Hand-over after the customer visit

The customer builds wings and tail units for a large model-aircraft manufacturer and agrees terms with it again each year. They need a micro digital servo to move the control surfaces: a pulse sets an angle, and the output goes there and holds. They plan on 500,000 a year. Output must be able to move between hand and robot lines without a redesign, so every rigid part should go in along a straight path.

**Fit**
- Panel opening 23.4 x 11.9 mm, with two 2 mm fixing holes at 27.6 mm pitch
- At most 35 mm long over the fixings, 17 mm deep below the panel face and 13 mm high above it
- At most 10 g without lead and horn
- The customer's horns have a 15-tooth, 4 mm servo spline and a 2 mm tapping screw
- Three-way JR plug for 0.64 mm square pins at 2.54 mm pitch; lead at least 200 mm long

**Work**
- Driven travel 90° each way from neutral
- Stall torque 0.196 N m, and 598° a second running free, both at 6 V
- Intermittent working torque 0.07 N m; typical load 0.65 kg on a 10 mm horn
- At stall the pushrod pulls 20 N sideways at the top of the spline
- Free play at the horn at most 3°

**Supply and surroundings**
- 4.8 to 6 V from the receiver, which can spare 6.6 W for each servo
- Dry use outdoors, 0 to 50 °C, with dust and grass but no rain
- Rough landings jam the surfaces. A jam must not pull down the receiver's supply or burn out the servo.
- A faulty signal can drive the output to the end of its travel at full torque. It has to stop there without damage to what senses the angle.

## Design

Heights are from the underside; x runs from the middle of the body towards the output end.

**1. The load at the horn**

The typical load needs 0.65 × 9.81 × 0.010 = 0.064 N m, inside the 0.07 N m working torque. Stall sizes the teeth, bearings and stops.

**2. Motor upright, gears above a deck**

The opening allows a body of 23 x 11.5 mm. With 0.9 mm end walls, 21.2 mm is left inside. A motor 12 mm long with a 2.3 mm shaft, lying lengthwise, leaves 6.9 mm, too little for an 8.4 mm potentiometer beside it. Upright, the motor takes 8 mm across its flats and both fit side by side. The gears run above them and the board lies below.

Parts must then enter from both sides of the deck, so the case has three pieces, with seams at 7 and 15 mm. A two-piece case would close one of those sides.

**3. A ratio with little freedom**

The motor has 6.8 Ω and gives 2.05 mN m per ampere above 0.06 A. With up to 0.7 Ω in lead, fuse and bridge it stalls at 6 / 7.5 = 0.8 A and 1.52 mN m.

- Torque needs at least 0.196 / (0.00152 × 0.65) = 198:1, at an assumed 65% efficiency.
- Free running at an assumed 0.2 A gives (6 − 0.2 × 7.5) / 0.00205 = 2,195 rad/s. 598° a second is 10.4 rad/s, so at most 210:1.

Four stages, 9:48, 8:32, 9:31 and 8:22, give 202:1.

Three equal stages of 5.9:1, each 8:47 on the same 6 mm centres, would need module 12 / 55 = 0.22 and wheels about 10.5 mm across. In an 11.5 mm body that leaves 0.5 mm a side for running clearance and wall together.

**4. Two axles for three compound steps**

The first and third gears turn on a 1 mm hardened pin at x = −0.1. The second turns on the potentiometer shaft, under the output gear at x = 5.9. Modules rise from 0.2 to 0.4 and wheel widths from 0.6 to 3.5 mm as the torque grows.

The last mesh carries 0.196 / 0.0044 = 45 N. The third gear carries the two heaviest meshes and is stainless steel: in glass-filled PA6 its pinion would see about 90 MPa of bending at stall, against a yield of 110 MPa, and more at the root fillets. The second is hard-anodised aluminium, because acetal would see 60 MPa of 65, and the first is glass-filled PA6, because plain nylon would see 41 MPa of 45. The output gear is acetal. Unlike materials meet in every mesh, which limits wear. Against plastic, the two metal gears add 0.12 × 6.4 + 0.06 × 1.4 = 0.85 g and bring the servo to 9.4 g.

Brass for the output gear would stand jams better, but adds about 0.23 cm³ × 7.1 g/cm³ = 1.6 g and brings the servo to 11 g.

The pin is held at both ends. As a beam 7.65 mm long with 49 N of total tooth force 2.05 mm from its upper end, it sees about 750 MPa, under half the yield of hardened bearing steel.

**5. An output bearing level with the teeth**

The 4 mm journal runs in a 4.1 mm bore, 4.1 mm long. The bearing boss reaches down into a groove in the wheel, to the middle of the teeth, so the tooth force acts close to its lower end. Past its chamfer the bore bears over 3.8 mm. Tooth force and pushrod together average up to (49 + 20) / (4 × 3.8) = 4.5 MPa. When opposed, they tilt the journal with 49 × 2.05 + 20 × 4 = 180 N mm, and the ends see about 29 / 15.2 + 6 × 180 / (4 × 3.8²) = 21 MPa. The potentiometer shaft steadies the gear from below.

**6. Sensing and stopping the output**

The potentiometer turns with the output. On the third gear it would turn 180 × 2.75 = 495°, far beyond its 220° track.

Stopping at the potentiometer would send 196 N mm through the flat of its shaft. Half the flat's width would bear on the acetal at about 196 / (1.7 × 0.52 × 0.26) = 850 MPa. Instead, a lug on the output gear meets two ribs in the top case at ±99°. It bears on 1 x 1.9 mm: 50 N / 1.9 mm² = 26 MPa. At 0.7 mm tall the stops would see 38 MPa, and 46 MPa, past the nylon's 45, at 0 °C with a winding that still gives 0.196 N m at 50 °C.

When a horn is pressed on, the push passes from the bore's floor through the shaft's foot to a pad in the middle case.

**7. Thin walls inside a fixed opening**

Walls are about 0.6 mm beside motor and wheels and 0.4 mm outside the screw holes. PA6 flows into such sections more readily than ABS. Its sizes are set for nylon that has taken up room moisture.

A sideways pull of 20 N, 11.5 mm above the panel face, loads each fixing with about 20 N. On a 2.3 mm lever the 1.5 mm tab sees about 11 MPa of bending, and the tilt twists it with 3 × 115 / (11.5 × 1.5²) = 13 MPa of shear.

**8. Jams, supply and lead**

The H-bridge cuts out on a short circuit or heat. A resettable fuse feeds the bridge alone, so the controller stays alive when it trips. The fuse cannot be relied on to end a 0.8 A stall, so the controller falls back to the working current, 0.32 A, after 3 s. In that time the motor makes 0.8² × 6.8 = 4.4 W of heat. Before it reverses the motor, the controller brakes it to a stop through the bridge, which draws nothing from the supply.

Three 1.1 mm cores lie in a notch of the cover. A jaw on the middle case leaves them 0.9 mm, so a pull meets the jaw before the solder; its grip is to be tested.

**Making the pieces**

- The three case pieces are injection moulded in straight-pull tools with 0.5° draft on the main walls. The lead notch is open to the seam and needs no slide.
- The first and output gears are injection moulded in wire-eroded tooth inserts. The third is metal injection moulded and its bore reamed. The second, drawn as one piece, is a hobbed aluminium pinion pressed into a hobbed wheel, both hard-anodised first. Core pins are lapped after the first shots, because the gears' bores are held to −0.03/+0.035 mm.
- The board is 0.8 mm FR4 with all components on top. The labels are die-cut PET film.
- Motor with pinion, potentiometer, pin, screws, plug and lead are bought. The potentiometer is a special whose sizes its supplier must confirm.

**Building and opening it**

1. Press the pin into the middle case, then the potentiometer, both from above.
2. Glue the motor in from below.
3. Push the board, with its lead already soldered, over the motor tabs and potentiometer pins. Solder all five from below.
4. Set the potentiometer to neutral. Drop on the first, second and third gears, push on the output gear, and grease them.
5. Lower the top case. Lay the lead in its notch and close the cover.
6. Drive two 17 mm and two 15 mm screws from below. Add the labels.

With the horn off and the screws out, the top case lifts off the gears without disturbing the side label. Reaching the board means lifting that label. Motor, potentiometer and board come out only after desoldering, and the motor is also glued.

**Check against the brief**

- Opening: met; 23 x 11.6 mm including the side label, in 23.4 x 11.9 mm. Holes 2 mm at 27.6 mm pitch: met.
- Envelope: met; 31.8 mm over the tabs (limit 35), 15 mm below (17) and 11.5 mm above (13) the panel face.
- Mass: not yet shown to stay within 10 g. By calculation 9.4 g as drawn; about 9.7 g with an aluminium output gear, to be weighed. The board's components, solder and grease aren't drawn and must be added up first.
- Spline and plug: met; 15 teeth, 3.95 mm over the tips, and three sockets at 2.54 mm with 0.9 mm mouths for the 0.64 mm pins.
- Horn screw: the 1.6 mm hole suits the 2 mm tapping screw in acetal; for aluminium it is still open.
- Lead: met; about 240 mm with plug, against 200 mm.
- Driven travel: met; ±90° inside stops at ±99°.
- Stall torque: 0.00152 × 202 × 0.65 = 0.20 N m, to be tested. The margin is 2%, and a warm winding uses it up: at 50 °C it has about 7.6 Ω and the torque falls to 0.18 N m, a miss. The motor needs a winding with fewer turns, worked out together with the ratio and within 6.6 W even at 0 °C; it will load the teeth and end stops harder when cold.
- Speed: 622° a second at 0.2 A, to be tested. About 0.22 A of running current uses up the margin.
- Working torque: to be tested for heating at 50 °C. There, on 4.8 V, the stall torque is still 0.00205 × (4.8 / 8.3 − 0.06) × 202 × 0.65 = 0.14 N m.
- Pushrod load: the bearing's 21 MPa and the tabs' √(11² + 3 × 13²) = 25 MPa are inside the nylon's 45 at room temperature; wear to be tested.
- Free play: estimated at 2.7°, to be tested on parts at their limits.
- Supply: at 0 °C the winding has 6.3 Ω, so a stall takes at most about 0.96 A × 6 V = 5.8 W, inside the 6.6 W. A straight reversal at full speed would briefly draw (6 + 4.5) / 7.5 = 1.4 A, or 8.4 W, which is over it, so the controller brakes the motor to a stop first; to be tested.
- Straight assembly: met for rigid parts. The lead still needs guiding.
- Volume: 500,000 a year isn't shown; mould cavities and gear-cutting capacity are still to be planned.
- Dust: lips and tongues cover much of the seams, but there are no seals; to be tested.
- Jams and end stops: the output gear's teeth are too weak for repeated jams, a miss; the rest is to be tested with the controller's firmware. The stops lie inside the sensor's ±110° track, but a run into them at full speed adds the rotor's momentum to the 26 MPa. That blow must be calculated, and lug and ribs enlarged if they can't take it.

The weak spot is the output gear's teeth. Estimated bending at stall is 60 MPa in the acetal, against a yield of 65 MPa, and the root fillets peak higher. Repeated jams will tire them, and a tooth that breaks in flight frees a control surface and can bring the model down on someone. This gear must be hard-anodised aluminium too, which adds 0.23 × 1.4 = 0.3 g and costs more. But its 1.6 mm hole is sized for a tapping screw in plastic, and the keyed bore relies on ribs that crush; pressed on in aluminium, it could crush the nylon pad under the shaft. The screw hole, the hold on the shaft and the cutting of the teeth beside the lug have to be worked out and tried.

Tests must cover jams and the wear of the aluminium and of the brass pinion, which runs against glass-filled nylon. The end stops, at 26 MPa, and the pin's short upper socket, at about 32 N / (1 × 1.05) = 30 MPa, are the next places to watch. A winding that gives 0.196 N m at 50 °C gives about a fifth more at 0 °C. It takes the stops to 32 MPa and the socket to 37 MPa, inside the nylon's 45, but the acetal teeth to 60 × 1.2 = 72 MPa. At 50 °C the nylon yields below 45 MPa; stops, socket, output bearing and tabs need a fresh sum with its value there, and more area if that falls short.

I have still to bring the aluminium output gear and the winding into the model that follows; both hold up its release.

design.py (build123d, millimetres) builds the pieces and their assembly, and ends with product, the parts list, where each made piece names the folder of its shop programs. Its other words: bodies: what moves as one, the first standing still; joins: how the copies of a body hold; joints: a tree, each at 0 in the pose drawn; stops: copies that meet at the end of a range; couples: gears, screws, belts and cables; cables: drawn only; order: each copy with the way it comes from, and how far; show: about six seconds of the product at work; stands: false if it is held, hung or bolted down; mounted: what a wall, door or bench holds; yearly: how many are made in a year; spec: the ratings, loads, sizes and flows of such a product; drives: what moves each axis; tools: tool points with their payload; tolerances: datums, sizes and fits that matter, by piece. Part 1 of 2:

FILE: design.py
"""Digital micro servo with metal and plastic gears: three-piece case, four spur stages, potentiometer feedback."""
import math

from build123d import *


# Case. Heights are from the bottom; x runs towards the output end.
# Its sizes hold for nylon that has taken up the room's moisture.
LENGTH, WIDTH, CORNER_R = 23, 11.5, 1
WALL, ROOF_T, DRAFT, INSIDE_R, ROOM_R, CORING_R = 0.9, 0.7, 0.5, 0.25, 0.4, 0.55
Z_SEAM, Z_DECK, Z_SHOULDER, Z_TOWER = 7, 15, 19.9, 24.1
TOP_CORNER_R, SHOULDER_EDGE_R, TOWER_EDGE_R, EDGE_R = 0.7, 0.45, 0.3, 0.15
TAB_SPAN, TAB_T, TAB_R, TAB_ROOT_R, TAB_HOLE, TAB_PITCH = 31.8, 1.5, 2, 0.3, 2, 27.6
PIP_X, PIP_Y, PIP_D, PIP_H = -14.6, 2, 0.8, 0.15
BIG_LOBE_R, SMALL_LOBE_R, LOBE_BLEND_R = 5.7, 3.15, 2
COLLAR_D, COLLAR_TOP_D, COLLAR_H = 6.1, 4.8, 0.3
PIN_BOSS_D, PIN_BOSS_H = 2, 0.7
RAMP_X, RAMP_ANGLE, RAMP_R = 6.7, 28, 1.5
LABEL_T, SIDE_LABEL, TOP_LABEL, TOP_LABEL_X = 0.1, (21, 10.2), (5.1, 9.4), -7.8
LABEL_R, LABEL_RECESS, LABEL_RECESS_R, LABEL_RECESS_X = 0.1, (6.4, 9.7), 0.3, -7.5
LIP_W, LIP_H, LIP_PLAY, LIP_END_X, LIP_SWEEP = 0.6, 0.6, 0.06, -4.2, 200
LEAD_IN, SMALL_LEAD_IN, CLEAR = 0.3, 0.1, 0.2  # the small one where a wall or seat has no room for more
TONGUE_W, TONGUE_H, TONGUE_GAP = 0.4, 0.6, 0.6
# The lead lies in an open notch of the cover; a jaw of the middle case closes it and squeezes the lead on a land
NOTCH_X, JAW_X, JAW_W, JAW_T, Z_JAW, LAND_W, LEAD_SQUEEZE = 9.2, 8.3, 3.8, 0.75, 3.1, 4.6, 0.2

# Case screws
SCREW_X, SCREW_Y, SCREW_D, HEAD_D, HEAD_H = 10.5, 4.75, 1, 1.7, 0.6
HEAD_R, CROSS_RECESS = 0.4, (1, 0.25, 0.4)
SEAT_R, Z_SEAT_MOTOR_END, Z_SEAT_LEAD_END = 0.95, 0.7, 3
LONG_SCREW, SHORT_SCREW, SCREW_PITCH = 17, 15, 0.32
POST_R, CLEARANCE_HOLE, PILOT_HOLE, PILOT_DEPTH = 1.6, 1.12, 0.8, 3.6

# Gear train: module, pinion teeth, wheel teeth, wheel width
STAGES = [(0.2, 9, 48, 0.6), (0.3, 8, 32, 0.8), (0.3, 9, 31, 1.6), (0.4, 8, 22, 3.5)]
# Tooth forms: pressure angle; then, in modules, the pinion's addendum, the wheel's, and the pinion's thickness at the pitch circle.
# Contact ratios are 1.2 or more, and about 1.1 with the play taken up. At the rated stall, plain bending reaches 41 MPa in the first gear's teeth,
# 60 in the second's and the output gear's and 90 in the third's; the working torque gives a third of that.
# The root fillets peak higher, so repeated jams still tire the output gear's acetal, which yields at 65.
TOOTH_FORMS = [(20, 1.4, 0.6, 1.85), (25, 1.3, 0.65, 1.95), (25, 1.32, 0.65, 1.95), (25, 1, 0.8, 1.55)]
TIP_CLEARANCE, TOOTH_CHAMFER = 0.25, 0.75  # modules
BACKLASH = (0.04, 0.04, 0.03, 0.03)  # with the bearings' play it leaves the output under 3 degrees of lost motion
CENTRES = [m * (pinion + wheel) / 2 for m, pinion, wheel, _ in STAGES]
RATIOS = [wheel / pinion for _, pinion, wheel, _ in STAGES]
X_OUTPUT = 5.9
X_PIN = X_OUTPUT - CENTRES[3]
X_MOTOR = X_PIN - CENTRES[0]
Z_WHEELS = [14.9, 15.8, 16.9, 18.7]  # underside of each stage's wheel
Z_WELL = Z_WHEELS[0] - CLEAR  # the first wheel runs in a well of the deck
# Plastic bores are moulded on ground core pins, lapped to size after the first shots; metal ones are reamed
PLAY, JOURNAL_PLAY, END_PLAY = 0.04, 0.1, 0.05  # on an axle's diameter, on the output journal's, at each thrust face
# Limits that keep the teeth in mesh and the gears free: under and over on a diameter, the zone of an axis, plus or minus on a thrust face
AXLE_LIMITS, JOURNAL_LIMITS, AXIS_ZONE, THRUST_LIMIT = (-0.03, 0.035), (-0.04, 0.04), 0.11, 0.05
WEB_T, RIM_W, WEB_SLOPE = 0.9, 0.8, 30
HUB_D, HUB_H, BORE_LEAD_ANGLE = 1.8, 0.1, 25  # small thrust hubs keep the teeth off the next gear
# A moulded gear's gates (the second is cut and has none) lie in dimples, so placed that the weld lines run through the pinion's teeth and not between them
GATES, GATE_R, DIMPLE_D, DIMPLE_DEPTH = (4, 0, 4, 3), 1.7, 1.1, 0.15
WHEEL_ROOM_R = 5.15  # about either axle
# The pin is shut in between two blind holes; its press fit only keeps it up during assembly
PIN_D, PIN_L, Z_PIN, PIN_PRESS, PIN_SOCKET_D, PIN_SEAT_D = 1, 12, 12, 0.03, 1.02, 2.8
Z_PIN_THRUST, Z_OUTPUT_THRUST = 22.5, 20.3  # undersides of the two bearing bosses in the tower

# Output shaft. Its bearing reaches down into a groove of the wheel, to the middle of the teeth, and so takes their force.
JOURNAL_D = 4
BEARING_D, BEARING_BOSS_D, GROOVE_D, GROOVE_DRAFT = JOURNAL_D + JOURNAL_PLAY, 5.6, 6, 2
SPLINE_TEETH, SPLINE_D, SPLINE_ROOT_D, Z_SPLINE_TOP = 15, 3.95, 3.5, 26.5
HORN_HOLE, HORN_HOLE_DEPTH = 1.6, 4  # for a 2 mm tapping screw
# The stops stand beyond the driven travel and inside the potentiometer's track
TRAVEL, OVERTRAVEL, LUG_ANGLE, LUG_R, LUG_H, STOP_ANGLE = 90, 9, 30, 4.9, 1.1, 30
# The bore is a light press on the potentiometer's shaft; where it moulds large, two crush ribs still keep flat on flat
KEY_PRESS, KEY_RIB_R, KEY_RIB_ANGLE, KEY_BITE = 0.02, 0.15, 135, 0.05

# Motor, size M10
MOTOR_D, MOTOR_FLATS, MOTOR_L, MOTOR_CAP_L, RIDGE = 10, 8, 12, 2.4, (3.2, 8.4, 0.9)
MOTOR_BOSS_D, MOTOR_BOSS_H, MOTOR_REAR_D, MOTOR_REAR_H = 4, 0.6, 2.5, 0.7
MOTOR_SHAFT_D, MOTOR_SHAFT_L, MOTOR_TAB_Y, MOTOR_TAB, MOTOR_PLAY = 1, 2.3, 3.3, (0.9, 0.25, 1), 0.12
MOTOR_CORNER_R, BOSS_PLAY, BUSH_PLAY, UNIT_END_PLAY = 0.5, 0.03, 0.02, 0.05
CAN_T, MAGNET_BORE, ARMATURE_D, ARMATURE_L, COMMUTATOR_D = 0.5, 6.6, 6.3, 7.2, 1.8
PINION_L, PINION_CHAMFER, PINION_PRESS, RIB_W, RIB_Y = 1.6, 0.15, 0.02, 0.8, 1.6
Z_MOTOR = Z_DECK - WALL

# Potentiometer: a servo maker's special, so its sizes are estimates. Its hardened shaft also steadies the output gear from below.
POT_D, POT_H, POT_ROTOR_D, POT_ROTOR_T, WIPER_GAP = 8.4, 3.5, 6.8, 0.8, 0.3
POT_POCKET_D, POT_PRESS, POT_RIBS, POT_RIB_R, POT_RIB_H = 8.6, 0.09, 6, 0.4, 2  # crush ribs hold it
POT_SHAFT_D, POT_FLAT, POT_SHOULDER_D, Z_POT_FLAT, Z_POT_SHAFT_TOP = 1.2, 0.9, 1.8, 19.5, 21.7
POT_KEY, POT_KEY_X, POT_PIN_D, POT_PIN_PITCH, POT_PIN_TAIL = (1.2, 4.2, 3), -2.4, 0.5, 1.5, 0.4
POT_FOOT_D, POT_FOOT_H, THRUST_PAD_D = 1.8, 0.4, 3.4  # the shaft's foot stands on a pad of the case
Z_POT = Z_WELL - POT_H

# Board
BOARD_X, BOARD_W, BOARD_T, BOARD_CHAMFER, BOARD_R = (-10.2, 7.1), 9.2, 0.8, 2.3, 0.5
BOARD_BOSS_HOLE, MOTOR_TAB_HOLE, LEAD_HOLE, POT_PIN_HOLE = 2.8, 1.1, 0.6, 0.8
LEAD_PAD_X, PAD_PITCH = 5.9, 1.27
# Ribs under the board's long edges; those below the motor shut it in against the deck.
# Only a crush pip on each reaches the board, so that the seam closes over a long motor or a thick board.
BOARD_RESTS, REST_REACH, REST_GAP, CRUSH_PIP_D, CRUSH_TIP_D = (-7.3, -4.3, 2), 0.5, 0.3, 0.4, 0.1
Z_BOARD = Z_MOTOR - MOTOR_L - BOARD_T

# Lead and plug. JR servo plug: three sockets at 2.54 for 0.64 square pins.
CORE_D = 1.1
Z_LAND, Z_LEAD_EXIT = Z_JAW - CORE_D + LEAD_SQUEEZE, 1.9
PLUG, PLUG_PITCH, PLUG_BEVEL = (14.5, 7.9, 2.6), 2.54, 0.5
PLUG_CAVITY, PLUG_NOSE, PLUG_PIN_HOLE, LATCH_WINDOW = 1.8, 0.8, 0.9, (3, 1.2)
CONTACT_L, CONTACT_T, CONTACT_PLAY, BARREL_L, LANCE_X, LANCE_W, LANCE_H = 11, 0.2, 0.04, 4, (4.1, 5.8), 0.8, 0.3
PLUG_AT, PLUG_TILT, PLUG_SLEW = (21.9, 22, 0), 10, 9
# The coil's middle core, turn by turn: y and z at the bottom, x at the right, y and z at the top, x at the left
COIL_X = 17.9
COIL = [(-0.3, 0.55, 24.3, 0.9, 14.4, 12.9), (3.1, 2.8, 23.8, 4.5, 14.6, 12.6), (6.6, 0.55, 25.5, 9.1, 15, 12.6),
        (11.9, 0.55, 25.3, 14.6, 15, 12.4), (17.5, 0.55, 25, 20.9, 14.4, 12.3)]
COIL_END = (23.9, 0.8)

UP = (Align.CENTER, Align.CENTER, Align.MIN)
DOWN = (Align.CENTER, Align.CENTER, Align.MAX)
SLOPE = math.tan(math.radians(DRAFT))
SCREWS = [(sx * SCREW_X, sy * SCREW_Y) for sx in (-1, 1) for sy in (-1, 1)]


def polar(radius, angle):
    return Vector(radius * math.cos(math.radians(angle)), radius * math.sin(math.radians(angle)))


def level(z):
    return Plane.XY.offset(z)


def drafted(outline, start, end, edge_r=0):
    """A flat outline drawn from height start to height end, narrowing by the draft; edge_r rounds the far end."""
    prisms = [Solid.extrude(face, (0, 0, abs(end - start))) for face in outline.faces()]
    prisms = [p.draft([f for f in p.faces() if abs(f.normal_at().Z) < 0.5], Plane.XY, DRAFT) for p in prisms]
    if edge_r:
        prisms = [p.fillet(edge_r, p.edges().group_by(Axis.Z)[-1]) for p in prisms]
    return [Pos(0, 0, start) * (p if end > start else p.mirror(Plane.XY)) for p in prisms]


def sector(radii, start, sweep):
    """A piece of a ring about the origin."""
    inner, outer = radii
    angles = (start, start + sweep / 2, start + sweep)
    with BuildSketch(mode=Mode.PRIVATE) as ring:
        with BuildLine():
            ThreePointArc(*[polar(inner, a) for a in angles])
            ThreePointArc(*[polar(outer, a) for a in angles])
            Line(polar(inner, angles[0]), polar(outer, angles[0]))
            Line(polar(inner, angles[2]), polar(outer, angles[2]))
        make_face()
    return ring.sketch


def involute_teeth(module, teeth, pressure_angle, addendum, dedendum, thickness, phase=0):
    """Spur gear outline as a round-nosed rack generates it; the tooth's sizes are in modules, and a tooth points along phase."""
    alpha, pitch_r, half_gap = math.radians(pressure_angle), teeth / 2, (math.pi - thickness) / 2
    sin, cos, flank_normal = math.sin(alpha), math.cos(alpha), math.pi / 2 - alpha
    nose_r = (half_gap * cos - dedendum * sin) / (1 - sin)

    def generated(across, depth, normal):
        """Radius, and angle from the tooth's middle, at which this point of the rack cuts."""
        along = depth * math.tan(normal)
        angle = math.pi / teeth - math.atan2(along, pitch_r - depth) + (along - across) / pitch_r
        return module * math.hypot(along, pitch_r - depth), math.degrees(angle)

    foot = dedendum - nose_r * (1 - sin)
    tip = (pitch_r * sin - math.sqrt((pitch_r + addendum) ** 2 - (pitch_r * cos) ** 2)) * sin
    depths = [foot + (tip - foot) * (k / 5) ** 0.7 for k in range(6)]
    flank = [generated(half_gap - depth * sin / cos, depth, flank_normal) for depth in depths]
    normals = [flank_normal * (k / 4) ** 0.7 for k in range(4)]
    root = [generated(nose_r * math.sin(n), dedendum - nose_r * (1 - math.cos(n)), n) for n in normals] + flank[:1]
    step, edges = 360 / teeth, []
    for k in range(teeth):
        a = phase + k * step
        rising = [polar(r, a - half) for r, half in flank]
        falling = [polar(r, a + half) for r, half in reversed(flank)]
        gap = [polar(r, a + half) for r, half in reversed(root)] + [polar(r, a + step - half) for r, half in root[1:]]
        edges += [Edge.make_spline(rising), Edge.make_three_point_arc(rising[-1], polar(flank[-1][0], a), falling[0]),
                  Edge.make_spline(falling), Edge.make_spline(gap)]
    return Face(Wire(edges))


def pinion_tip_r(stage):
    module, teeth, _, _ = STAGES[stage]
    return module * (teeth / 2 + TOOTH_FORMS[stage][1])


def pinion_outline(stage):
    module, teeth, _, _ = STAGES[stage]
    pressure_angle, addendum, wheel_addendum, thickness = TOOTH_FORMS[stage]
    return involute_teeth(module, teeth, pressure_angle, addendum, wheel_addendum + TIP_CLEARANCE, thickness)


def wheel_outline(stage):
    """Turned so that a gap faces the pinion's tooth."""
    module, _, teeth, _ = STAGES[stage]
    pressure_angle, pinion_addendum, addendum, pinion_thickness = TOOTH_FORMS[stage]
    thickness = math.pi - pinion_thickness - BACKLASH[stage] / module
    return involute_teeth(module, teeth, pressure_angle, addendum, pinion_addendum + TIP_CLEARANCE, thickness, 0 if teeth % 2 else 180 / teeth)


def lead_in(diameter, size=LEAD_IN, down=False, angle=45):
    """Chamfers a bore's mouth at the current locations; down: the bore runs downward from there."""
    flare = size * math.tan(math.radians(angle))
    wide, narrow = diameter / 2 + flare, diameter / 2 - flare / 2
    Cone(*((narrow, wide) if down else (wide, narrow)), 1.5 * size, align=DOWN if down else UP, mode=Mode.SUBTRACT)


def chamfered_blank(radius, height, size):
    """A round envelope on z = 0 whose upper edge takes size off teeth of that radius."""
    with BuildPart(mode=Mode.PRIVATE) as blank:
        Cone(radius - size + height, radius - size, height, align=UP)
    return blank.part


def gate_places(stage):
    return PolarLocations(GATE_R, GATES[stage], 180 / GATES[stage])


def gate_dimples(stage):
    with gate_places(stage):
        Cone(DIMPLE_D / 2, DIMPLE_D / 2 - DIMPLE_DEPTH, DIMPLE_DEPTH, align=UP, mode=Mode.SUBTRACT)


def case_outline():
    with BuildSketch(mode=Mode.PRIVATE) as outline:
        RectangleRounded(LENGTH, WIDTH, CORNER_R)
    return outline.sketch


def room_outline(inset=WALL):
    """The inside of the case between its four screw posts."""
    with BuildSketch(mode=Mode.PRIVATE) as room:
        Rectangle(LENGTH - 2 * inset, WIDTH - 2 * inset)
        with Locations(*SCREWS):
            Circle(POST_R + inset - WALL, mode=Mode.SUBTRACT)
        fillet(room.vertices(), ROOM_R)
    return room.sketch


def lobes_outline(big, small, blend):
    """A circle about the output axis and one about the gear pin, blended by an arc on each side."""
    output, pin, span = Vector(X_OUTPUT, 0), Vector(X_PIN, 0), X_OUTPUT - X_PIN
    cosine = (span ** 2 + (small + blend) ** 2 - (big + blend) ** 2) / (2 * span * (small + blend))
    centre = pin + polar(small + blend, math.degrees(math.acos(cosine)))
    on_small, on_big = (centre + (axis - centre).normalized() * blend for axis in (pin, output))
    flipped = [Vector(p.X, -p.Y) for p in (on_small, on_big)]
    with BuildSketch(mode=Mode.PRIVATE) as lobes:
        with BuildLine():
            ThreePointArc(flipped[1], output + Vector(big, 0), on_big)
            RadiusArc(on_big, on_small, blend)
            ThreePointArc(on_small, pin - Vector(small, 0), flipped[0])
            RadiusArc(*flipped, blend)
        make_face()
    return lobes.sketch


def motor_outline(grow=0, x=0):
    radius, flat = MOTOR_D / 2 + grow, MOTOR_FLATS / 2 + grow
    y = math.sqrt(radius ** 2 - flat ** 2)
    with BuildSketch(mode=Mode.PRIVATE) as can:
        with BuildLine():
            for side in (1, -1):
                Line((x + side * flat, -side * y), (x + side * flat, side * y))
                ThreePointArc((x + side * flat, side * y), (x, side * radius), (x - side * flat, side * y))
        make_face()
        fillet(can.vertices(), MOTOR_CORNER_R)
    return can.sketch


def flatted_shaft(diameter, across, flat_from, length):
    """Round from z = 0; above flat_from a ramp leads on to the flat."""
    flat_x = across - diameter / 2
    with BuildPart(mode=Mode.PRIVATE) as shaft:
        Cylinder(diameter / 2, length, align=UP)
        with BuildSketch(Plane.XZ):
            Polygon((flat_x, flat_from + LEAD_IN), (flat_x + diameter, flat_from + LEAD_IN - diameter), (flat_x + diameter, length), (flat_x, length), align=None)
        extrude(amount=diameter, both=True, mode=Mode.SUBTRACT)
    return shaft.part


def tab_roots():
    """The blends between the tabs and the end walls, which run out towards the tabs' edges."""
    with BuildPart(mode=Mode.PRIVATE) as roots:
        with BuildSketch():
            RectangleRounded(LENGTH, WIDTH, TOP_CORNER_R)
        extrude(amount=2 * TAB_T, taper=DRAFT)
        Box(TAB_SPAN, 2 * WIDTH, TAB_T, align=UP)
        fillet([e for e in roots.edges().filter_by_position(Axis.Z, TAB_T - 0.01, TAB_T + 0.01) if abs(e.center().X) < LENGTH / 2 and abs(e.center().Y) < WIDTH / 2], TAB_ROOT_R)
        with BuildSketch(level(TAB_T)):
            Rectangle(TAB_SPAN, WIDTH - 2 * CLEAR)
        extrude(amount=TAB_T, taper=45, mode=Mode.INTERSECT)
    return roots.part


def top_case_skin():
    """The top case's outer shape; its origin is the middle of the tabs' underside."""
    shoulder, tower = Z_SHOULDER - Z_DECK, Z_TOWER - Z_DECK
    with BuildPart(mode=Mode.PRIVATE) as tabs:
        with BuildSketch():
            RectangleRounded(TAB_SPAN, WIDTH, TAB_R)
        extrude(amount=TAB_T, taper=DRAFT)
        fillet(tabs.edges().group_by(Axis.Z)[-1], EDGE_R)
        with Locations((-TAB_PITCH / 2, 0), (TAB_PITCH / 2, 0)):
            Cone(TAB_HOLE / 2, TAB_HOLE / 2 + TAB_T * SLOPE, TAB_T, align=UP, mode=Mode.SUBTRACT)
        with Locations((PIP_X, PIP_Y, TAB_T), (PIP_X, -PIP_Y, TAB_T)):
            Cone(PIP_D / 2, PIP_D / 2 - PIP_H, PIP_H, align=UP)
    with BuildPart(mode=Mode.PRIVATE) as lobes:
        add(drafted(lobes_outline(BIG_LOBE_R, SMALL_LOBE_R, LOBE_BLEND_R), TAB_T, tower))
        fillet(lobes.edges().group_by(Axis.Z)[-1], TOWER_EDGE_R)
        with Locations((X_OUTPUT, 0, tower)):
            Cone(COLLAR_D / 2, COLLAR_TOP_D / 2, COLLAR_H, align=UP)
        fillet(lobes.edges().group_by(Axis.Z)[-1], 2 * EDGE_R)
        with Locations((X_PIN, 0, tower)):
            Cone(PIN_BOSS_D / 2, PIN_BOSS_D / 2 - 2 * PIN_BOSS_H * SLOPE, PIN_BOSS_H, align=UP)
        fillet(lobes.edges().group_by(Axis.Z)[-1], TOWER_EDGE_R)
    with BuildPart(mode=Mode.PRIVATE) as skin:
        with BuildSketch():
            RectangleRounded(LENGTH, WIDTH, TOP_CORNER_R)
        extrude(amount=shoulder, taper=DRAFT)
        fillet(skin.edges().group_by(Axis.Z)[-1], SHOULDER_EDGE_R)
        with BuildSketch(level(shoulder)):
            with Locations((LABEL_RECESS_X, 0)):
                RectangleRounded(*LABEL_RECESS, LABEL_RECESS_R)
        extrude(amount=-LABEL_T, mode=Mode.SUBTRACT)
        add([tabs.part, lobes.part])
        # The tower blends into the shoulder
        foot = skin.edges().filter_by_position(Axis.Z, shoulder - 0.01, shoulder + 0.01).filter_by(GeomType.LINE, reverse=True)
        fillet([e for e in foot if e.length > 1 and e.center().X > X_PIN - SMALL_LOBE_R - EDGE_R and abs(e.center().Y) < WIDTH / 2 - TOP_CORNER_R], EDGE_R)
        add(tab_roots())
    return skin.part


def make_top_case():
    ceiling, roof, thrust = Z_SHOULDER - ROOF_T - Z_DECK, Z_TOWER - ROOF_T - Z_DECK, Z_OUTPUT_THRUST - Z_DECK
    stops, stop_from = Z_WHEELS[3] + STAGES[3][3] + 2 * END_PLAY - Z_DECK, TRAVEL + OVERTRAVEL + LUG_ANGLE / 2
    with BuildPart() as case:
        add(top_case_skin())
        # Gear room; the walls are relieved beside the wheels
        add(drafted(room_outline(), 0, ceiling, INSIDE_R), mode=Mode.SUBTRACT)
        with Locations((X_PIN, 0)):
            Cone(WHEEL_ROOM_R, WHEEL_ROOM_R - ceiling * SLOPE, ceiling, align=UP, mode=Mode.SUBTRACT)
        add(drafted(lobes_outline(WHEEL_ROOM_R, SMALL_LOBE_R - WALL, LOBE_BLEND_R + WALL), 0, roof, INSIDE_R), mode=Mode.SUBTRACT)
        # Bearing bosses and the two stop ribs hang from the roof
        with BuildSketch(level(stops)):
            with Locations((X_OUTPUT, 0)):
                for start in (stop_from, -stop_from - STOP_ANGLE):
                    add(sector((JOURNAL_D / 2, WHEEL_ROOM_R + CLEAR), start, STOP_ANGLE))
        extrude(amount=roof - stops)
        with Locations((X_PIN, 0, Z_PIN_THRUST - Z_DECK)):
            Cylinder(PIN_SEAT_D / 2, Z_TOWER - ROOF_T - Z_PIN_THRUST, align=UP)
            Cylinder(PIN_SOCKET_D / 2, Z_PIN + PIN_L + 2 * END_PLAY - Z_PIN_THRUST, align=UP, mode=Mode.SUBTRACT)
            lead_in(PIN_SOCKET_D, angle=BORE_LEAD_ANGLE)
        with Locations((X_OUTPUT, 0, thrust)):
            Cone(BEARING_BOSS_D / 2, BEARING_BOSS_D / 2 + 2 * SLOPE * (roof - thrust), roof - thrust, align=UP)
            Cylinder(BEARING_D / 2, Z_TOWER + COLLAR_H - Z_OUTPUT_THRUST, align=UP, mode=Mode.SUBTRACT)
            lead_in(BEARING_D)
        with Locations(*SCREWS):
            Cylinder(PILOT_HOLE / 2, PILOT_DEPTH, align=UP, mode=Mode.SUBTRACT)
            lead_in(PILOT_HOLE, angle=BORE_LEAD_ANGLE)
    return case.part


def middle_case_room():
    """The hollow under the deck: motor pocket, wire room and the rebate for the cover's tongue."""
    ceiling, pot_floor = Z_MOTOR - Z_SEAM, Z_POT - WALL - Z_SEAM
    gap = MOTOR_PLAY / 2
    partition_x = X_MOTOR + MOTOR_FLATS / 2 + gap
    # Two ribs and the partition hold the motor by its flats
    with BuildSketch(mode=Mode.PRIVATE) as holders:
        with Locations(*[(X_MOTOR - MOTOR_FLATS / 2 - gap, y) for y in (-RIB_Y, RIB_Y)]):
            Rectangle(2, RIB_W, align=(Align.MAX, Align.CENTER))
    with BuildSketch(mode=Mode.PRIVATE) as block:
        with Locations((partition_x, 0)):
            Rectangle(LENGTH, 2 * WIDTH, align=(Align.MIN, Align.CENTER))
    # Corings between partition, pin seat and potentiometer pocket
    with BuildSketch(mode=Mode.PRIVATE) as corings:
        with Locations((partition_x + WALL, 0)):
            Rectangle(X_OUTPUT - partition_x - WALL, WIDTH - 2 * WALL - CLEAR, align=(Align.MIN, Align.CENTER))
        with Locations((X_OUTPUT, 0)):
            Circle(POT_D / 2 + WALL, mode=Mode.SUBTRACT)
        Rectangle(LENGTH, PIN_SEAT_D, mode=Mode.SUBTRACT)
        fillet(corings.vertices(), CORING_R)
    with BuildPart(mode=Mode.PRIVATE) as room:
        add(drafted(room_outline(), 0, ceiling, INSIDE_R))
        add(drafted(motor_outline(gap + ceiling * SLOPE, X_MOTOR), 0, ceiling, INSIDE_R))
        add(drafted(holders.sketch, ceiling, 0) + drafted(block.sketch, ceiling, pot_floor), mode=Mode.SUBTRACT)
        add(drafted(corings.sketch, pot_floor, Z_WELL - WALL - Z_SEAM, INSIDE_R))
        # Ramps on the ribs and the partition lead the motor in
        with BuildSketch(Plane.XZ):
            for x, z, side in ((X_MOTOR - MOTOR_FLATS / 2 - gap, 0, -1), (partition_x, pot_floor, 1)):
                ramp = [(x + side * 2 * LEAD_IN, z), (x - side * LEAD_IN, z), (x - side * LEAD_IN, z + 6 * LEAD_IN)]
                Polygon(*ramp[::-side], align=None)
        extrude(amount=RIB_Y + RIB_W, both=True)
        with Locations((X_OUTPUT, 0, pot_floor)):
            Cone(THRUST_PAD_D / 2 - WALL / 2, THRUST_PAD_D / 2, WALL, align=DOWN, mode=Mode.SUBTRACT)
        extrude(tongue_outline(LIP_PLAY), TONGUE_H + CLEAR)
    return room.part


def tongue_outline(grow=0):
    """Strips along the inner edge of the lower seam, clear of the motor and the screw posts."""
    side_x = (X_MOTOR + MOTOR_D / 4, SCREW_X - POST_R - TONGUE_GAP)
    with BuildSketch(mode=Mode.PRIVATE) as strips:
        with Locations(*[(sum(side_x) / 2, s * (WIDTH / 2 - WALL + TONGUE_W / 2)) for s in (-1, 1)]):
            Rectangle(side_x[1] - side_x[0] + 2 * grow, TONGUE_W + 2 * grow)
    return strips.sketch


def lead_jaw():
    """A channel that hangs from the potentiometer's floor, and a tongue of the end wall that closes it below the seam."""
    foot, root, wall_x = Z_JAW - Z_SEAM, Z_POT - WALL / 2 - Z_SEAM, LENGTH / 2 - WALL
    with BuildSketch(mode=Mode.PRIVATE) as channel:
        with Locations((JAW_X, 0)):
            RectangleRounded(wall_x + WALL / 2 - JAW_X, JAW_W - 2 * SMALL_LEAD_IN, ROOM_R, align=(Align.MIN, Align.CENTER))
        with Locations((JAW_X + JAW_T, 0)):
            RectangleRounded(wall_x - JAW_X - JAW_T - CLEAR, JAW_W - 2 * (SMALL_LEAD_IN + JAW_T), ROOM_R, align=(Align.MIN, Align.CENTER), mode=Mode.SUBTRACT)
    with BuildSketch(mode=Mode.PRIVATE) as tongue:
        with Locations((wall_x + SMALL_LEAD_IN, 0)):
            Rectangle(WALL - SMALL_LEAD_IN - LIP_PLAY, JAW_W, align=(Align.MIN, Align.CENTER))
    return drafted(channel.sketch, root, foot, EDGE_R) + drafted(tongue.sketch, 0, foot + CLEAR, EDGE_R)


def middle_case_screw_holes():
    """They widen downward with the outer wall, and so lead the screws in."""
    deck = Z_DECK - Z_SEAM
    with BuildPart(mode=Mode.PRIVATE) as holes:
        with Locations(*SCREWS):
            Cone(CLEARANCE_HOLE / 2 + deck * SLOPE, CLEARANCE_HOLE / 2, deck, align=UP)
    return holes.part


def make_middle_case():
    """Its origin is the middle of the lower seam. The inside is"""
    deck = Z_DECK - Z_SEAM
    with BuildPart() as case:
        add(drafted(case_outline(), 0, deck))
        # Lips that locate the top case: a U at the motor end, an arc round the output axis
        with BuildSketch(level(deck)):
            add(room_outline(WALL + LIP_PLAY))
            add(room_outline(WALL + LIP_PLAY + LIP_W), mode=Mode.SUBTRACT)
            with Locations((LIP_END_X, 0)):
                Rectangle(2 * LENGTH, WIDTH, align=(Align.MIN, Align.CENTER), mode=Mode.SUBTRACT)
            with Locations((X_OUTPUT, 0)):
                add(sector((POT_POCKET_D / 2 + LEAD_IN / 2, WHEEL_ROOM_R - LIP_PLAY), -LIP_SWEEP / 2, LIP_SWEEP))
        extrude(amount=LIP_H)
        chamfer(case.edges().group_by(Axis.Z)[-1], CLEAR)
        with Locations((X_PIN, 0, Z_WELL - Z_SEAM)):
            Cylinder(WHEEL_ROOM_R, Z_DECK - Z_WELL, align=UP, mode=Mode.SUBTRACT)
            Cylinder(HUB_D / 2, CLEAR - END_PLAY, align=UP)  # thrust face of the first gear
        add(middle_case_room(), mode=Mode.SUBTRACT)
        add(lead_jaw())
        with Locations((X_PIN, 0, Z_PIN - Z_SEAM)):
            Cylinder((PIN_D - PIN_PRESS) / 2, PIN_L, align=UP, mode=Mode.SUBTRACT)
        with Locations((X_PIN, 0, Z_WHEELS[0] - END_PLAY - Z_SEAM)):
            lead_in(PIN_D - PIN_PRESS, down=True, angle=BORE_LEAD_ANGLE)
        with Locations((X_MOTOR, 0, Z_MOTOR - Z_SEAM)):
            Cylinder((MOTOR_BOSS_D + BOSS_PLAY) / 2, WALL, align=UP, mode=Mode.SUBTRACT)
            lead_in(MOTOR_BOSS_D + BOSS_PLAY, CLEAR)  # the pocket has led the motor this far
        # Potentiometer pocket, with pointed crush ribs, a slot for the key and a seat for the shaft's foot
        with Locations((X_OUTPUT, 0, deck)):
            lead_in(POT_POCKET_D, LEAD_IN + Z_DECK - Z_WELL, down=True, angle=BORE_LEAD_ANGLE / 2)
        with Locations((X_OUTPUT, 0, Z_POT - Z_SEAM)):
            Cylinder(POT_POCKET_D / 2, Z_DECK - Z_POT, align=UP, mode=Mode.SUBTRACT)
            with PolarLocations((POT_D - POT_PRESS) / 2 + POT_RIB_R, POT_RIBS, 180 / POT_RIBS):
                Cylinder(POT_RIB_R, POT_RIB_H, align=UP)
                with Locations((0, 0, POT_RIB_H)):
                    Cone(POT_RIB_R, POT_RIB_R / 2, 2 * LEAD_IN, align=UP)
            Cylinder(POT_FOOT_D / 2 + CLEAR, POT_FOOT_H + UNIT_END_PLAY + END_PLAY, align=DOWN, mode=Mode.SUBTRACT)
        slot = [size + 2 * LIP_PLAY for size in POT_KEY[:2]]
        with BuildSketch(level(Z_POT - Z_SEAM)):
            with Locations((X_OUTPUT + POT_KEY_X, 0)):
                Rectangle(*[size + 2 * LEAD_IN for size in slot])
        extrude(amount=-LEAD_IN, taper=45, mode=Mode.SUBTRACT)
        with Locations((X_OUTPUT + POT_KEY_X, 0, Z_POT - Z_SEAM)):
            Box(*slot, POT_KEY[2], align=DOWN, mode=Mode.SUBTRACT)
        add(middle_case_screw_holes(), mode=Mode.SUBTRACT)
    return case.part


def above_ramp(inset=0):
    """All that lies above the cover's underside, or inset above it."""
    knee = Vector(RAMP_X - inset * math.tan(math.radians(RAMP_ANGLE / 2)), inset)
    far = knee + polar(LENGTH / 2, RAMP_ANGLE)
    with BuildPart(mode=Mode.PRIVATE) as block:
        with BuildSketch(Plane.XZ):
            Polygon((-LENGTH, inset), knee, far, (far.X, Z_DECK), (-LENGTH, Z_DECK), align=None)
            fillet(vertices().sort_by_distance(knee)[0], RAMP_R - inset)
        extrude(amount=WIDTH, both=True)
    return block.part


def underside_rim(body):
    """The edges round the flat, the ramp and the blend between them."""
    edges = [edge for face in body.faces() if face.normal_at().Z < -0.5 for edge in face.edges()]
    return [edge for edge in edges if edges.count(edge) == 1]


def bottom_cover_room():
    with BuildPart(mode=Mode.PRIVATE) as room:
        add(drafted(room_outline(), Z_SEAM, 0))
        add(above_ramp(ROOF_T), mode=Mode.INTERSECT)
        fillet(underside_rim(room), INSIDE_R)
        add(drafted(motor_outline(MOTOR_PLAY, X_MOTOR), Z_SEAM, Z_BOARD + BOARD_T, INSIDE_R))
        with Locations(*[(x, side * BOARD_W / 2) for x in BOARD_RESTS for side in (-1, 1)]):
            Box(RIB_W, 2 * REST_REACH, Z_BOARD - REST_GAP, align=UP, mode=Mode.SUBTRACT)
        with Locations(*[(x, side * (BOARD_W - REST_REACH) / 2, Z_BOARD) for x in BOARD_RESTS for side in (-1, 1)]):
            Cone(CRUSH_PIP_D / 2, CRUSH_TIP_D / 2, REST_GAP, align=DOWN, mode=Mode.SUBTRACT)
        with Locations((JAW_X, 0)):
            Box(LENGTH / 2 - JAW_X, LAND_W, Z_LAND, align=(Align.MIN, Align.CENTER, Align.MIN), mode=Mode.SUBTRACT)
    return room.part


def make_bottom_cover():
    with BuildPart() as cover:
        add(drafted(case_outline(), Z_SEAM, -1))
        add(above_ramp(), mode=Mode.INTERSECT)
        fillet(underside_rim(cover), EDGE_R)
        extrude(level(Z_SEAM) * tongue_outline(), TONGUE_H)
        chamfer(cover.edges().group_by(Axis.Z)[-1], SMALL_LEAD_IN)
        add(bottom_cover_room(), mode=Mode.SUBTRACT)
        # Screw seats, open to the corners
        for x, y in SCREWS:
            with BuildSketch(mode=Mode.PRIVATE) as seat:
                with Locations((x + math.copysign(1, x), y + math.copysign(1, y))):
                    RectangleRounded(2 * SEAT_R + 2, 2 * SEAT_R + 2, SEAT_R)
            add(drafted(seat.sketch, -1, Z_SEAT_LEAD_END if x > 0 else Z_SEAT_MOTOR_END), mode=Mode.SUBTRACT)
        with Locations(*SCREWS):
            Cylinder(CLEARANCE_HOLE / 2, Z_SEAM, align=UP, mode=Mode.SUBTRACT)
        with Locations(*[(x, y, Z_SEAT_LEAD_END if x > 0 else Z_SEAT_MOTOR_END) for x, y in SCREWS]):
            lead_in(CLEARANCE_HOLE, angle=BORE_LEAD_ANGLE / 2)
        with BuildSketch(mode=Mode.PRIVATE) as notch:
            with Locations((NOTCH_X, 0)):
                RectangleRounded(LENGTH / 2, JAW_W + 2 * (LIP_PLAY + Z_SEAM * SLOPE), ROOM_R, align=(Align.MIN, Align.CENTER))
        add(drafted(notch.sketch, 0, Z_SEAM), mode=Mode.SUBTRACT)
        land = cover.edges().filter_by_position(Axis.Z, Z_LAND - 0.01, Z_LAND + 0.01).filter_by(Axis.Y)
        fillet(land.sort_by(Axis.X)[0], EDGE_R)
    return cover.part


def compound_gear(stage, bore, top):
    """The wheel of one stage under the pinion of the next, which reaches up to top"""
    module, _, teeth, width = STAGES[stage]
    next_module, next_teeth, _, _ = STAGES[stage + 1]
    height = top - Z_WHEELS[stage]
    with BuildPart(mode=Mode.PRIVATE) as pinion:
        extrude(pinion_outline(stage + 1), height - HUB_H)
        add(chamfered_blank(pinion_tip_r(stage + 1), height - HUB_H, next_module * TOOTH_CHAMFER), mode=Mode.INTERSECT)
    with BuildPart() as gear:
        extrude(wheel_outline(stage), width)
        if width > WEB_T:
            with BuildSketch(level(width)):
                Circle(module * (teeth / 2 - TOOTH_FORMS[stage][1] - TIP_CLEARANCE) - RIM_W)
                Circle(next_module * (next_teeth / 2 + 2), mode=Mode.SUBTRACT)
            extrude(amount=WEB_T - width, taper=WEB_SLOPE, mode=Mode.SUBTRACT)
        add(pinion.part)
        Cylinder(HUB_D / 2, height, align=UP)
        Cylinder(bore / 2, height, align=UP, mode=Mode.SUBTRACT)
        lead_in(bore, angle=BORE_LEAD_ANGLE)
        if GATES[stage]:
            gate_dimples(stage)
    return gear.part


def make_first_gear():
    return compound_gear(0, PIN_D + PLAY, Z_WHEELS[2] - END_PLAY)


def make_second_gear():
    return compound_gear(1, POT_SHAFT_D + PLAY, Z_WHEELS[3] - END_PLAY)


def make_third_gear():
    return compound_gear(2, PIN_D + PLAY, Z_PIN_THRUST - END_PLAY)


def make_motor_pinion():
    """Stock brass pinion, which the motor's maker presses on flush with the shaft's end"""
    with BuildPart() as pinion:
        extrude(pinion_outline(0), PINION_L)
        add(chamfered_blank(pinion_tip_r(0), PINION_L, PINION_CHAMFER), mode=Mode.INTERSECT)
        Cylinder((MOTOR_SHAFT_D - PINION_PRESS) / 2, PINION_L, align=UP, mode=Mode.SUBTRACT)
        lead_in(MOTOR_SHAFT_D - PINION_PRESS, SMALL_LEAD_IN)
    return pinion.part


def serration(teeth, root_d, tip_d):
    """The corners of a ring of straight-sided teeth."""
    tooth = ((root_d, -0.4), (tip_d, -0.12), (tip_d, 0.12), (root_d, 0.4))  # diameter, part of a pitch
    return [polar(d / 2, (k + part) * 360 / teeth) for k in range(teeth) for d, part in tooth]


def make_output_gear():
    width, web, bore_depth = STAGES[3][3], Z_OUTPUT_THRUST - END_PLAY - Z_WHEELS[3], Z_POT_SHAFT_TOP - Z_WHEELS[3]
    journal_top, top = Z_TOWER + COLLAR_H + 2 * END_PLAY - Z_WHEELS[3], Z_SPLINE_TOP - Z_WHEELS[3]
    with BuildPart() as gear:
        # 15-tooth, 4 mm servo spline
        with BuildSketch(level(journal_top)):
            Polygon(*serration(SPLINE_TEETH, SPLINE_ROOT_D, SPLINE_D), align=None)
        extrude(amount=top - journal_top)
        add(chamfered_blank(SPLINE_D / 2, top, LEAD_IN), mode=Mode.INTERSECT)
        extrude(wheel_outline(3), width)
        # The stop lug fills tooth gaps that never mesh, and stands above the upper face
        extrude(sector((JOURNAL_D / 2, LUG_R), -LUG_ANGLE / 2, LUG_ANGLE), width + LUG_H)
        with BuildSketch(level(web)):
            Circle(GROOVE_D / 2 - (width - web) * math.tan(math.radians(GROOVE_DRAFT)))
        extrude(amount=width + LUG_H - web, taper=-GROOVE_DRAFT, mode=Mode.SUBTRACT)
        Cylinder(JOURNAL_D / 2, journal_top, align=UP)
        fillet(gear.edges().filter_by(GeomType.CIRCLE).filter_by_position(Axis.Z, web - 0.01, web + 0.01), EDGE_R)
        # The bore's floor seats on the shaft's tip, so that a push on the horn never clamps the second gear
        add(flatted_shaft(POT_SHAFT_D - KEY_PRESS, POT_FLAT - KEY_PRESS, Z_POT_FLAT + CLEAR - Z_WHEELS[3], bore_depth), mode=Mode.SUBTRACT)
        with Locations(*[polar(POT_SHAFT_D / 2 - KEY_BITE + KEY_RIB_R, side * KEY_RIB_ANGLE) for side in (-1, 1)]):
            Cylinder(KEY_RIB_R, bore_depth, align=UP)
        lead_in(POT_SHAFT_D - KEY_PRESS, angle=BORE_LEAD_ANGLE)
        gate_dimples(3)
        with Locations((0, 0, top)):
            Cylinder(HORN_HOLE / 2, HORN_HOLE_DEPTH, align=DOWN, mode=Mode.SUBTRACT)
            lead_in(HORN_HOLE, down=True)
    return gear.part


def make_motor_can():
    """Steel can with its magnets and front bush; the front face lies on z = 0"""
    with BuildPart() as can:
        extrude(motor_outline(), MOTOR_CAP_L - MOTOR_L)
        fillet(can.edges().group_by(Axis.Z)[-1], 0.4)
        Cylinder(MOTOR_BOSS_D / 2, MOTOR_BOSS_H, align=UP)
        chamfer(can.edges().group_by(Axis.Z)[-1], SMALL_LEAD_IN)
        Cylinder((MOTOR_SHAFT_D + BUSH_PLAY) / 2, 2 * MOTOR_L, mode=Mode.SUBTRACT)
        with Locations((0, 0, -2 * CAN_T)):
            Cylinder(MAGNET_BORE / 2, MOTOR_L, align=DOWN, mode=Mode.SUBTRACT)
    return can.part


def make_motor_end_cap():
    """Brush holder with the rear bush and two solder tabs"""
    with BuildPart() as cap:
        extrude(level(MOTOR_CAP_L - MOTOR_L) * motor_outline(-0.1), RIDGE[2] - MOTOR_CAP_L)
        chamfer(cap.edges().group_by(Axis.Z)[0], 0.2)
        with Locations((0, 0, -MOTOR_L)):
            Box(*RIDGE, align=UP)  # the board seats on it
            Cylinder(MOTOR_REAR_D / 2, MOTOR_REAR_H, align=DOWN)
            with Locations((0, MOTOR_TAB_Y), (0, -MOTOR_TAB_Y)):
                Box(*MOTOR_TAB, align=DOWN)
        Cylinder((MOTOR_SHAFT_D + BUSH_PLAY) / 2, MOTOR_L, align=DOWN, mode=Mode.SUBTRACT)
        Cylinder(COMMUTATOR_D, MOTOR_L - RIDGE[2] - CAN_T, align=DOWN, mode=Mode.SUBTRACT)
    return cap.part


def make_motor_rotor():
    """Shaft with its three-pole armature and commutator"""
    front = -3 * CAN_T
    with BuildPart() as rotor:
        with Locations((0, 0, MOTOR_SHAFT_L)):
            Cylinder(MOTOR_SHAFT_D / 2, MOTOR_SHAFT_L + MOTOR_L - UNIT_END_PLAY, align=DOWN)
        chamfer(rotor.edges().filter_by(GeomType.CIRCLE), SMALL_LEAD_IN)
        with BuildSketch(level(front)):
            Circle(ARMATURE_D / 2)
            with PolarLocations(ARMATURE_D / 2, 3):
                SlotOverall(ARMATURE_D / 2, 1, mode=Mode.SUBTRACT)
        extrude(amount=-ARMATURE_L)
        with Locations((0, 0, front)):
            Cylinder(COMMUTATOR_D / 2, MOTOR_L + front - RIDGE[2] - CAN_T - UNIT_END_PLAY, align=DOWN)
    return rotor.part


def make_pot_body():
    """A cup with the carbon track, and a key block with three pointed pins that reach through the board"""
    pin_end = Z_BOARD - POT_PIN_TAIL - Z_POT
    with BuildPart() as body:
        Cylinder(POT_D / 2, POT_H, align=UP)
        chamfer(body.edges().group_by(Axis.Z)[0], LEAD_IN)
        with Locations((0, 0, POT_H)):
            Cylinder(POT_ROTOR_D / 2 + CLEAR, UNIT_END_PLAY + POT_ROTOR_T + WIPER_GAP, align=DOWN, mode=Mode.SUBTRACT)
        Cylinder((POT_SHAFT_D + PLAY) / 2, POT_H, align=UP, mode=Mode.SUBTRACT)
        with Locations((POT_KEY_X, 0)):
            Box(*POT_KEY, align=DOWN)
        chamfer(body.edges().group_by(Axis.Z)[0], CLEAR)
        with Locations(*[(x - X_OUTPUT, y, pin_end + LEAD_IN) for x, y in POT_PADS]):
            Cylinder(POT_PIN_D / 2, -pin_end - LEAD_IN, align=UP)
            Cone(SMALL_LEAD_IN / 2, POT_PIN_D / 2, LEAD_IN, align=DOWN)
    return body.part


def make_pot_shaft():
    """Steel shaft with its foot, wiper disc, a shoulder for the second gear and a flat inside the output gear"""
    disc = POT_H - POT_ROTOR_T - UNIT_END_PLAY
    with BuildPart() as shaft:
        add(flatted_shaft(POT_SHAFT_D, POT_FLAT, Z_POT_FLAT - Z_POT, Z_POT_SHAFT_TOP - Z_POT))
        chamfer(shaft.edges().group_by(Axis.Z)[-1], EDGE_R)
        Cylinder(POT_SHAFT_D / 2, UNIT_END_PLAY, align=DOWN)
        with Locations((0, 0, -UNIT_END_PLAY)):
            Cylinder(POT_FOOT_D / 2, POT_FOOT_H, align=DOWN)
        with Locations((0, 0, disc)):
            Cylinder(POT_ROTOR_D / 2, POT_ROTOR_T, align=UP)
            Cylinder(POT_SHOULDER_D / 2, Z_WHEELS[1] - END_PLAY - Z_POT - disc, align=UP)
    return shaft.part


def board_outline():
    rear, front, half = *BOARD_X, BOARD_W / 2
    side = [(rear, half - BOARD_CHAMFER), (rear + BOARD_CHAMFER, half), (front - BOARD_R, half), (front, half - BOARD_R)]
    return [(x, -y) for x, y in side] + side[::-1]


MOTOR_PADS = [(X_MOTOR, MOTOR_TAB_Y), (X_MOTOR, -MOTOR_TAB_Y)]
LEAD_PADS = [(LEAD_PAD_X, k * PAD_PITCH) for k in (-1, 0, 1)]
POT_PADS = [(X_OUTPUT + POT_KEY_X, k * POT_PIN_PITCH) for k in (-1, 0, 1)]


def make_control_board():
    with BuildPart() as board:
        with BuildSketch():
            Polygon(*board_outline(), align=None)
            for places, hole in (([(X_MOTOR, 0)], BOARD_BOSS_HOLE), (MOTOR_PADS, MOTOR_TAB_HOLE), (LEAD_PADS, LEAD_HOLE), (POT_PADS, POT_PIN_HOLE)):
                with Locations(*places):
                    Circle(hole / 2, mode=Mode.SUBTRACT)
        extrude(amount=BOARD_T)
    return board.part


def make_gear_pin():
    with BuildPart() as pin:
        Cylinder(PIN_D / 2, PIN_L, align=UP)
        chamfer(pin.edges().filter_by(GeomType.CIRCLE), EDGE_R)
    return pin.part


def case_screw(length):
    with BuildPart() as screw:
        Cylinder(HEAD_D / 2, HEAD_H, align=UP)
        fillet(screw.edges().group_by(Axis.Z)[-1], HEAD_R)
        with Locations((0, 0, HEAD_H)):
            for turn in (0, 90):
                Box(*CROSS_RECESS, rotation=(0, 0, turn), align=DOWN, mode=Mode.SUBTRACT)
        Cylinder(SCREW_D / 2, length, align=DOWN)
        chamfer(screw.edges().group_by(Axis.Z)[0], SCREW_D / 4)
    return screw.part


def make_long_screw():
    return case_screw(LONG_SCREW)


def make_short_screw():
    return case_screw(SHORT_SCREW)


def label(size):
    with BuildPart() as film:
        with BuildSketch():
            RectangleRounded(*size, LABEL_R)
        extrude(amount=LABEL_T)
    return film.part


def make_side_label():
    return label(SIDE_LABEL)


def make_top_label():
    return label(TOP_LABEL)


SOCKETS = [PLUG[1] / 2 + k * PLUG_PITCH for k in (-1, 0, 1)]


def make_plug_housing():
    """Its origin is a lower corner at the wire end; the sockets open towards +x."""
    length, _, height = PLUG
    with BuildPart() as housing:
        Box(*PLUG, align=Align.MIN)
        chamfer(housing.edges().filter_by(Axis.X).group_by(Axis.Z)[-1], PLUG_BEVEL)  # the keyed side
        for y in SOCKETS:
            with Locations((0, y, height / 2)):
                Box(length - PLUG_NOSE, PLUG_CAVITY, PLUG_CAVITY, align=(Align.MIN, Align.CENTER, Align.CENTER), mode=Mode.SUBTRACT)
            with BuildSketch(Plane.YZ.offset(length)):
                with Locations((y, height / 2)):
                    Rectangle(PLUG_CAVITY, PLUG_CAVITY)
            extrude(amount=(PLUG_PIN_HOLE - PLUG_CAVITY) / 2, taper=45, mode=Mode.SUBTRACT)
            with Locations((length, y, height / 2)):
                Box(2 * PLUG_NOSE, PLUG_PIN_HOLE, PLUG_PIN_HOLE, mode=Mode.SUBTRACT)
            with Locations((length / 2, y, 0)):
                Box(*LATCH_WINDOW, height / 2, align=UP, mode=Mode.SUBTRACT)
    return housing.part


def make_plug_contact():
    """Crimp barrel at the origin, socket box towards +x, a lance beneath"""
    along, side = (Align.MIN, Align.CENTER, Align.CENTER), PLUG_CAVITY - CONTACT_PLAY
    with BuildPart() as contact:
        with BuildSketch(Plane.YZ):
            Circle(CORE_D / 2 + CONTACT_T)
            Circle(CORE_D / 2, mode=Mode.SUBTRACT)
        extrude(amount=BARREL_L)
        with Locations((BARREL_L, 0, 0)):
            Box(CONTACT_L - BARREL_L, side, side, align=along)
        with Locations((sum(LANCE_X) / 2, 0, 0)):
            Box(CONTACT_L, side - 2 * CONTACT_T, side - 2 * CONTACT_T, align=along, mode=Mode.SUBTRACT)
        with BuildSketch(Plane.XZ):
            Polygon((LANCE_X[0], -side / 2), (LANCE_X[0], -side / 2 - LANCE_H), (LANCE_X[1], -side / 2), align=None)
        extrude(amount=LANCE_W / 2, both=True)
    return contact.part


PLUG_PLACE = Pos(*PLUG_AT) * Rot(0, 0, PLUG_SLEW) * Rot(PLUG_TILT, 0, 0)
CONTACT_PLACES = [PLUG_PLACE * Pos(PLUG[0] - PLUG_NOSE - CONTACT_L, y, PLUG[2] / 2) for y in SOCKETS]
PLUG_WAY = list(Plane(PLUG_PLACE).x_dir)
Z_SIDE_LABEL = Z_DECK - SIDE_LABEL[1] / 2

def lead_core(k):
    """The way of core k (-1, 0, 1) from its pad, under the jaw and round the coil, to its contact."""
    y = k * CORE_D
    way = [((LEAD_PAD_X, k * PAD_PITCH, Z_BOARD + BOARD_T + CORE_D / 2), (1, 0, 0.3)),
           (((JAW_X + NOTCH_X) / 2, y, (Z_JAW + Z_LAND) / 2), (1, 0, 0)),
           ((LENGTH / 2, y, Z_LEAD_EXIT), (1, 0, -0.5))]
    for (y0, z0, right, y1, z1, left), (y2, z2, *_) in zip(COIL, COIL[1:] + [COIL_END]):
        for side_x, (ya, za), (yb, zb) in ((right, (y0, z0), (y1, z1)), (left, (y1, z1), (y2, z2))):
            for part in (0, 0.25, 0.5, 0.75):
                sin, cos = math.sin(math.pi * part), math.cos(math.pi * part)
                way.append(((COIL_X + (side_x - COIL_X) * sin, y + ya + (yb - ya) * part, (za + zb) / 2 + (za - zb) / 2 * cos),
                            ((side_x - COIL_X) * cos, (yb - ya) / math.pi, (zb - za) / 2 * sin)))
    way.append(((COIL_X - 0.5, COIL_END[0] + 1.3 * y, COIL_END[1] + 0.3 * (k + 1)), (1, 0.3, 0)))
    way += [(tuple((CONTACT_PLACES[k + 1] * Pos(x, 0, 0)).position), PLUG_WAY) for x in (PLUG_NOSE + CONTACT_L - PLUG[0], BARREL_L - 1)]
    return [["case", list(point), list(Vector(heading).normalized())] for point, heading in way]


if __name__ == "__main__":
    long_screw, short_screw, contact = make_long_screw(), make_short_screw(), make_plug_contact()
    assembly = Compound(children=[
        Location((0, 0, Z_SEAM)) * make_middle_case(),  # Middle case-1
        Location((0, 0, Z_DECK)) * make_top_case(),  # Top case-1
        Location((0, 0, 0)) * make_bottom_cover(),  # Bottom cover-1
        Location((X_PIN, 0, Z_PIN)) * make_gear_pin(),  # Gear pin-1
        Location((X_MOTOR, 0, Z_MOTOR)) * make_motor_can(),  # Motor can-1
        Location((X_MOTOR, 0, Z_MOTOR)) * make_motor_end_cap(),  # Motor end cap-1
        Location((X_MOTOR, 0, Z_MOTOR)) * make_motor_rotor(),  # Motor rotor-1
        Location((X_MOTOR, 0, Z_MOTOR + MOTOR_SHAFT_L - PINION_L)) * make_motor_pinion(),  # Motor pinion-1
        Location((X_PIN, 0, Z_WHEELS[0])) * make_first_gear(),  # First gear-1
        Location((X_OUTPUT, 0, Z_WHEELS[1])) * make_second_gear(),  # Second gear-1
        Location((X_PIN, 0, Z_WHEELS[2])) * make_third_gear(),  # Third gear-1
        Location((X_OUTPUT, 0, Z_WHEELS[3])) * make_output_gear(),  # Output gear-1
        Location((X_OUTPUT, 0, Z_POT)) * make_pot_body(),  # Potentiometer body-1
        Location((X_OUTPUT, 0, Z_POT)) * make_pot_shaft(),  # Potentiometer shaft-1
        Location((0, 0, Z_BOARD)) * make_control_board(),  # Control board-1
        *[Location((x, y, Z_SEAT_MOTOR_END), (180, 0, 0)) * long_screw for x, y in SCREWS if x < 0],  # Long case screw
        *[Location((x, y, Z_SEAT_LEAD_END), (180, 0, 0)) * short_screw for x, y in SCREWS if x > 0],  # Short case screw
        Location((0, (Z_SIDE_LABEL - Z_SEAM) * SLOPE - WIDTH / 2, Z_SIDE_LABEL), (90 - DRAFT, 0, 0)) * make_side_label(),  # Side label-1
        Location((TOP_LABEL_X, 0, Z_SHOULDER - LABEL_T)) * make_top_label(),  # Top label-1
        PLUG_PLACE * make_plug_housing(),  # Plug housing-1
        *[place * contact for place in CONTACT_PLACES],  # Plug contact
    ])

MOTOR = "brushed DC motor M10, 8 x 10 x 12, 6 V, 26000 rpm, 6.8 ohm, stall 1.7 mN m at 0.88 A, fitted brass pinion 9T m0.2"
POT = "servo potentiometer 5k linear, 8.4 mm, 220 deg, board pins, 1.2 mm hardened stainless D shaft"
JR_PLUG = "JR servo plug, 3 crimp sockets at 2.54, 6 V 3 A"
CASE_SCREWS = ["Long case screw-1", "Long case screw-2", "Short case screw-1", "Short case screw-2"]
# The motor gives 2.05 mN m an ampere above 0.06 A. Behind at most 0.7 ohm of lead, fuse and bridge it stalls at 0.8 A and 1.52 mN m on 6 V,
STALL_TORQUE, WORKING_TORQUE, SPEED = 0.196, 0.07, 598  # N m, N m for intermittent duty, degrees a second


def screw_entry(length):
    return {"bought": f"micro tapping screw {SCREW_D} x {length}, pan head, cross recess", "material": "steel", "finish": "nickel",
            "threads": [{"male": True, "d": SCREW_D, "pitch": -SCREW_PITCH, "from": [0, 0, 4 - length], "to": [0, 0, -length]}]}


def spindle(name, x, z, **more):
    return {"name": name, "type": "hinge", "on": "case", "moves": name, "at": [x, 0, z], "axis": [0, 0, 1], **more}


def held_round(x, z, diameter, limits=AXLE_LIMITS, **more):
    return {"at": [x, diameter / 2, z], "size": list(limits), **more}


def held_face(x, z):
    return {"at": [x, 0, z], "place": THRUST_LIMIT}


def gear_limits(stage, bore, above):
    """A compound gear's bore, and its length from the underside to the thrust hub."""
    height = above - END_PLAY - Z_WHEELS[stage]
    axle = held_round(0, height / 2, bore)
    return {"datums": [[GATE_R + DIMPLE_D, 0, 0], axle["at"]], "features": [axle, held_face(HUB_D / 2 - SMALL_LEAD_IN, height)]}


def top_case_limits():
    """The gear pin's socket, the output bearing and their thrust faces, from the upper seam."""
    z = Z_TOWER - ROOF_T - Z_DECK
    socket, bearing = held_round(X_PIN, z, PIN_SOCKET_D), held_round(X_OUTPUT, z, BEARING_D, JOURNAL_LIMITS, position=AXIS_ZONE)
    return {"datums": [[TAB_PITCH / 2, WIDTH / 4, 0], socket["at"], bearing["at"]],
            "features": [socket, bearing, held_face(X_PIN + PIN_SEAT_D / 2 - CLEAR, Z_PIN_THRUST - Z_DECK),
                         held_face(X_OUTPUT + BEARING_BOSS_D / 2 - CLEAR, Z_OUTPUT_THRUST - Z_DECK)]}


def middle_case_limits():
    """The seats of gear pin, motor and potentiometer and the two thrust faces, from the deck."""
    pin = held_round(X_PIN, Z_PIN + PIN_D - Z_SEAM, PIN_D - PIN_PRESS)
    motor = held_round(X_MOTOR, Z_MOTOR + WALL / 2 - Z_SEAM, MOTOR_BOSS_D + BOSS_PLAY, JOURNAL_LIMITS, position=AXIS_ZONE)
    pot = {"at": [X_OUTPUT + POT_POCKET_D / 2, 0, Z_POT + POT_RIB_H / 2 - Z_SEAM], "position": AXIS_ZONE}
    return {"datums": [[X_MOTOR - MOTOR_BOSS_D / 2 - WALL, 0, Z_DECK - Z_SEAM], pin["at"], motor["at"]],
            "features": [pin, motor, pot, held_face(X_PIN + HUB_D / 2 - SMALL_LEAD_IN, Z_WHEELS[0] - END_PLAY - Z_SEAM),
                         held_face(X_OUTPUT, Z_POT - POT_FOOT_H - UNIT_END_PLAY - END_PLAY - Z_SEAM)]}


def output_gear_limits():
    """The journal, the keyed bore with its floor, and the web under the bearing, from the underside."""
    journal = held_round(0, Z_TOWER - Z_WHEELS[3], JOURNAL_D, JOURNAL_LIMITS)
    return {"datums": [[GATE_R + DIMPLE_D, 0, 0], journal["at"]],
            "features": [journal, held_round(0, Z_POT_FLAT - Z_WHEELS[3], POT_SHAFT_D - KEY_PRESS), held_face(0, Z_POT_SHAFT_TOP - Z_WHEELS[3]),
                         held_face((JOURNAL_D + GROOVE_D) / 4, Z_OUTPUT_THRUST - END_PLAY - Z_WHEELS[3])]}


product = {
    "name": "Digital micro servo",
    "yearly": 500000,
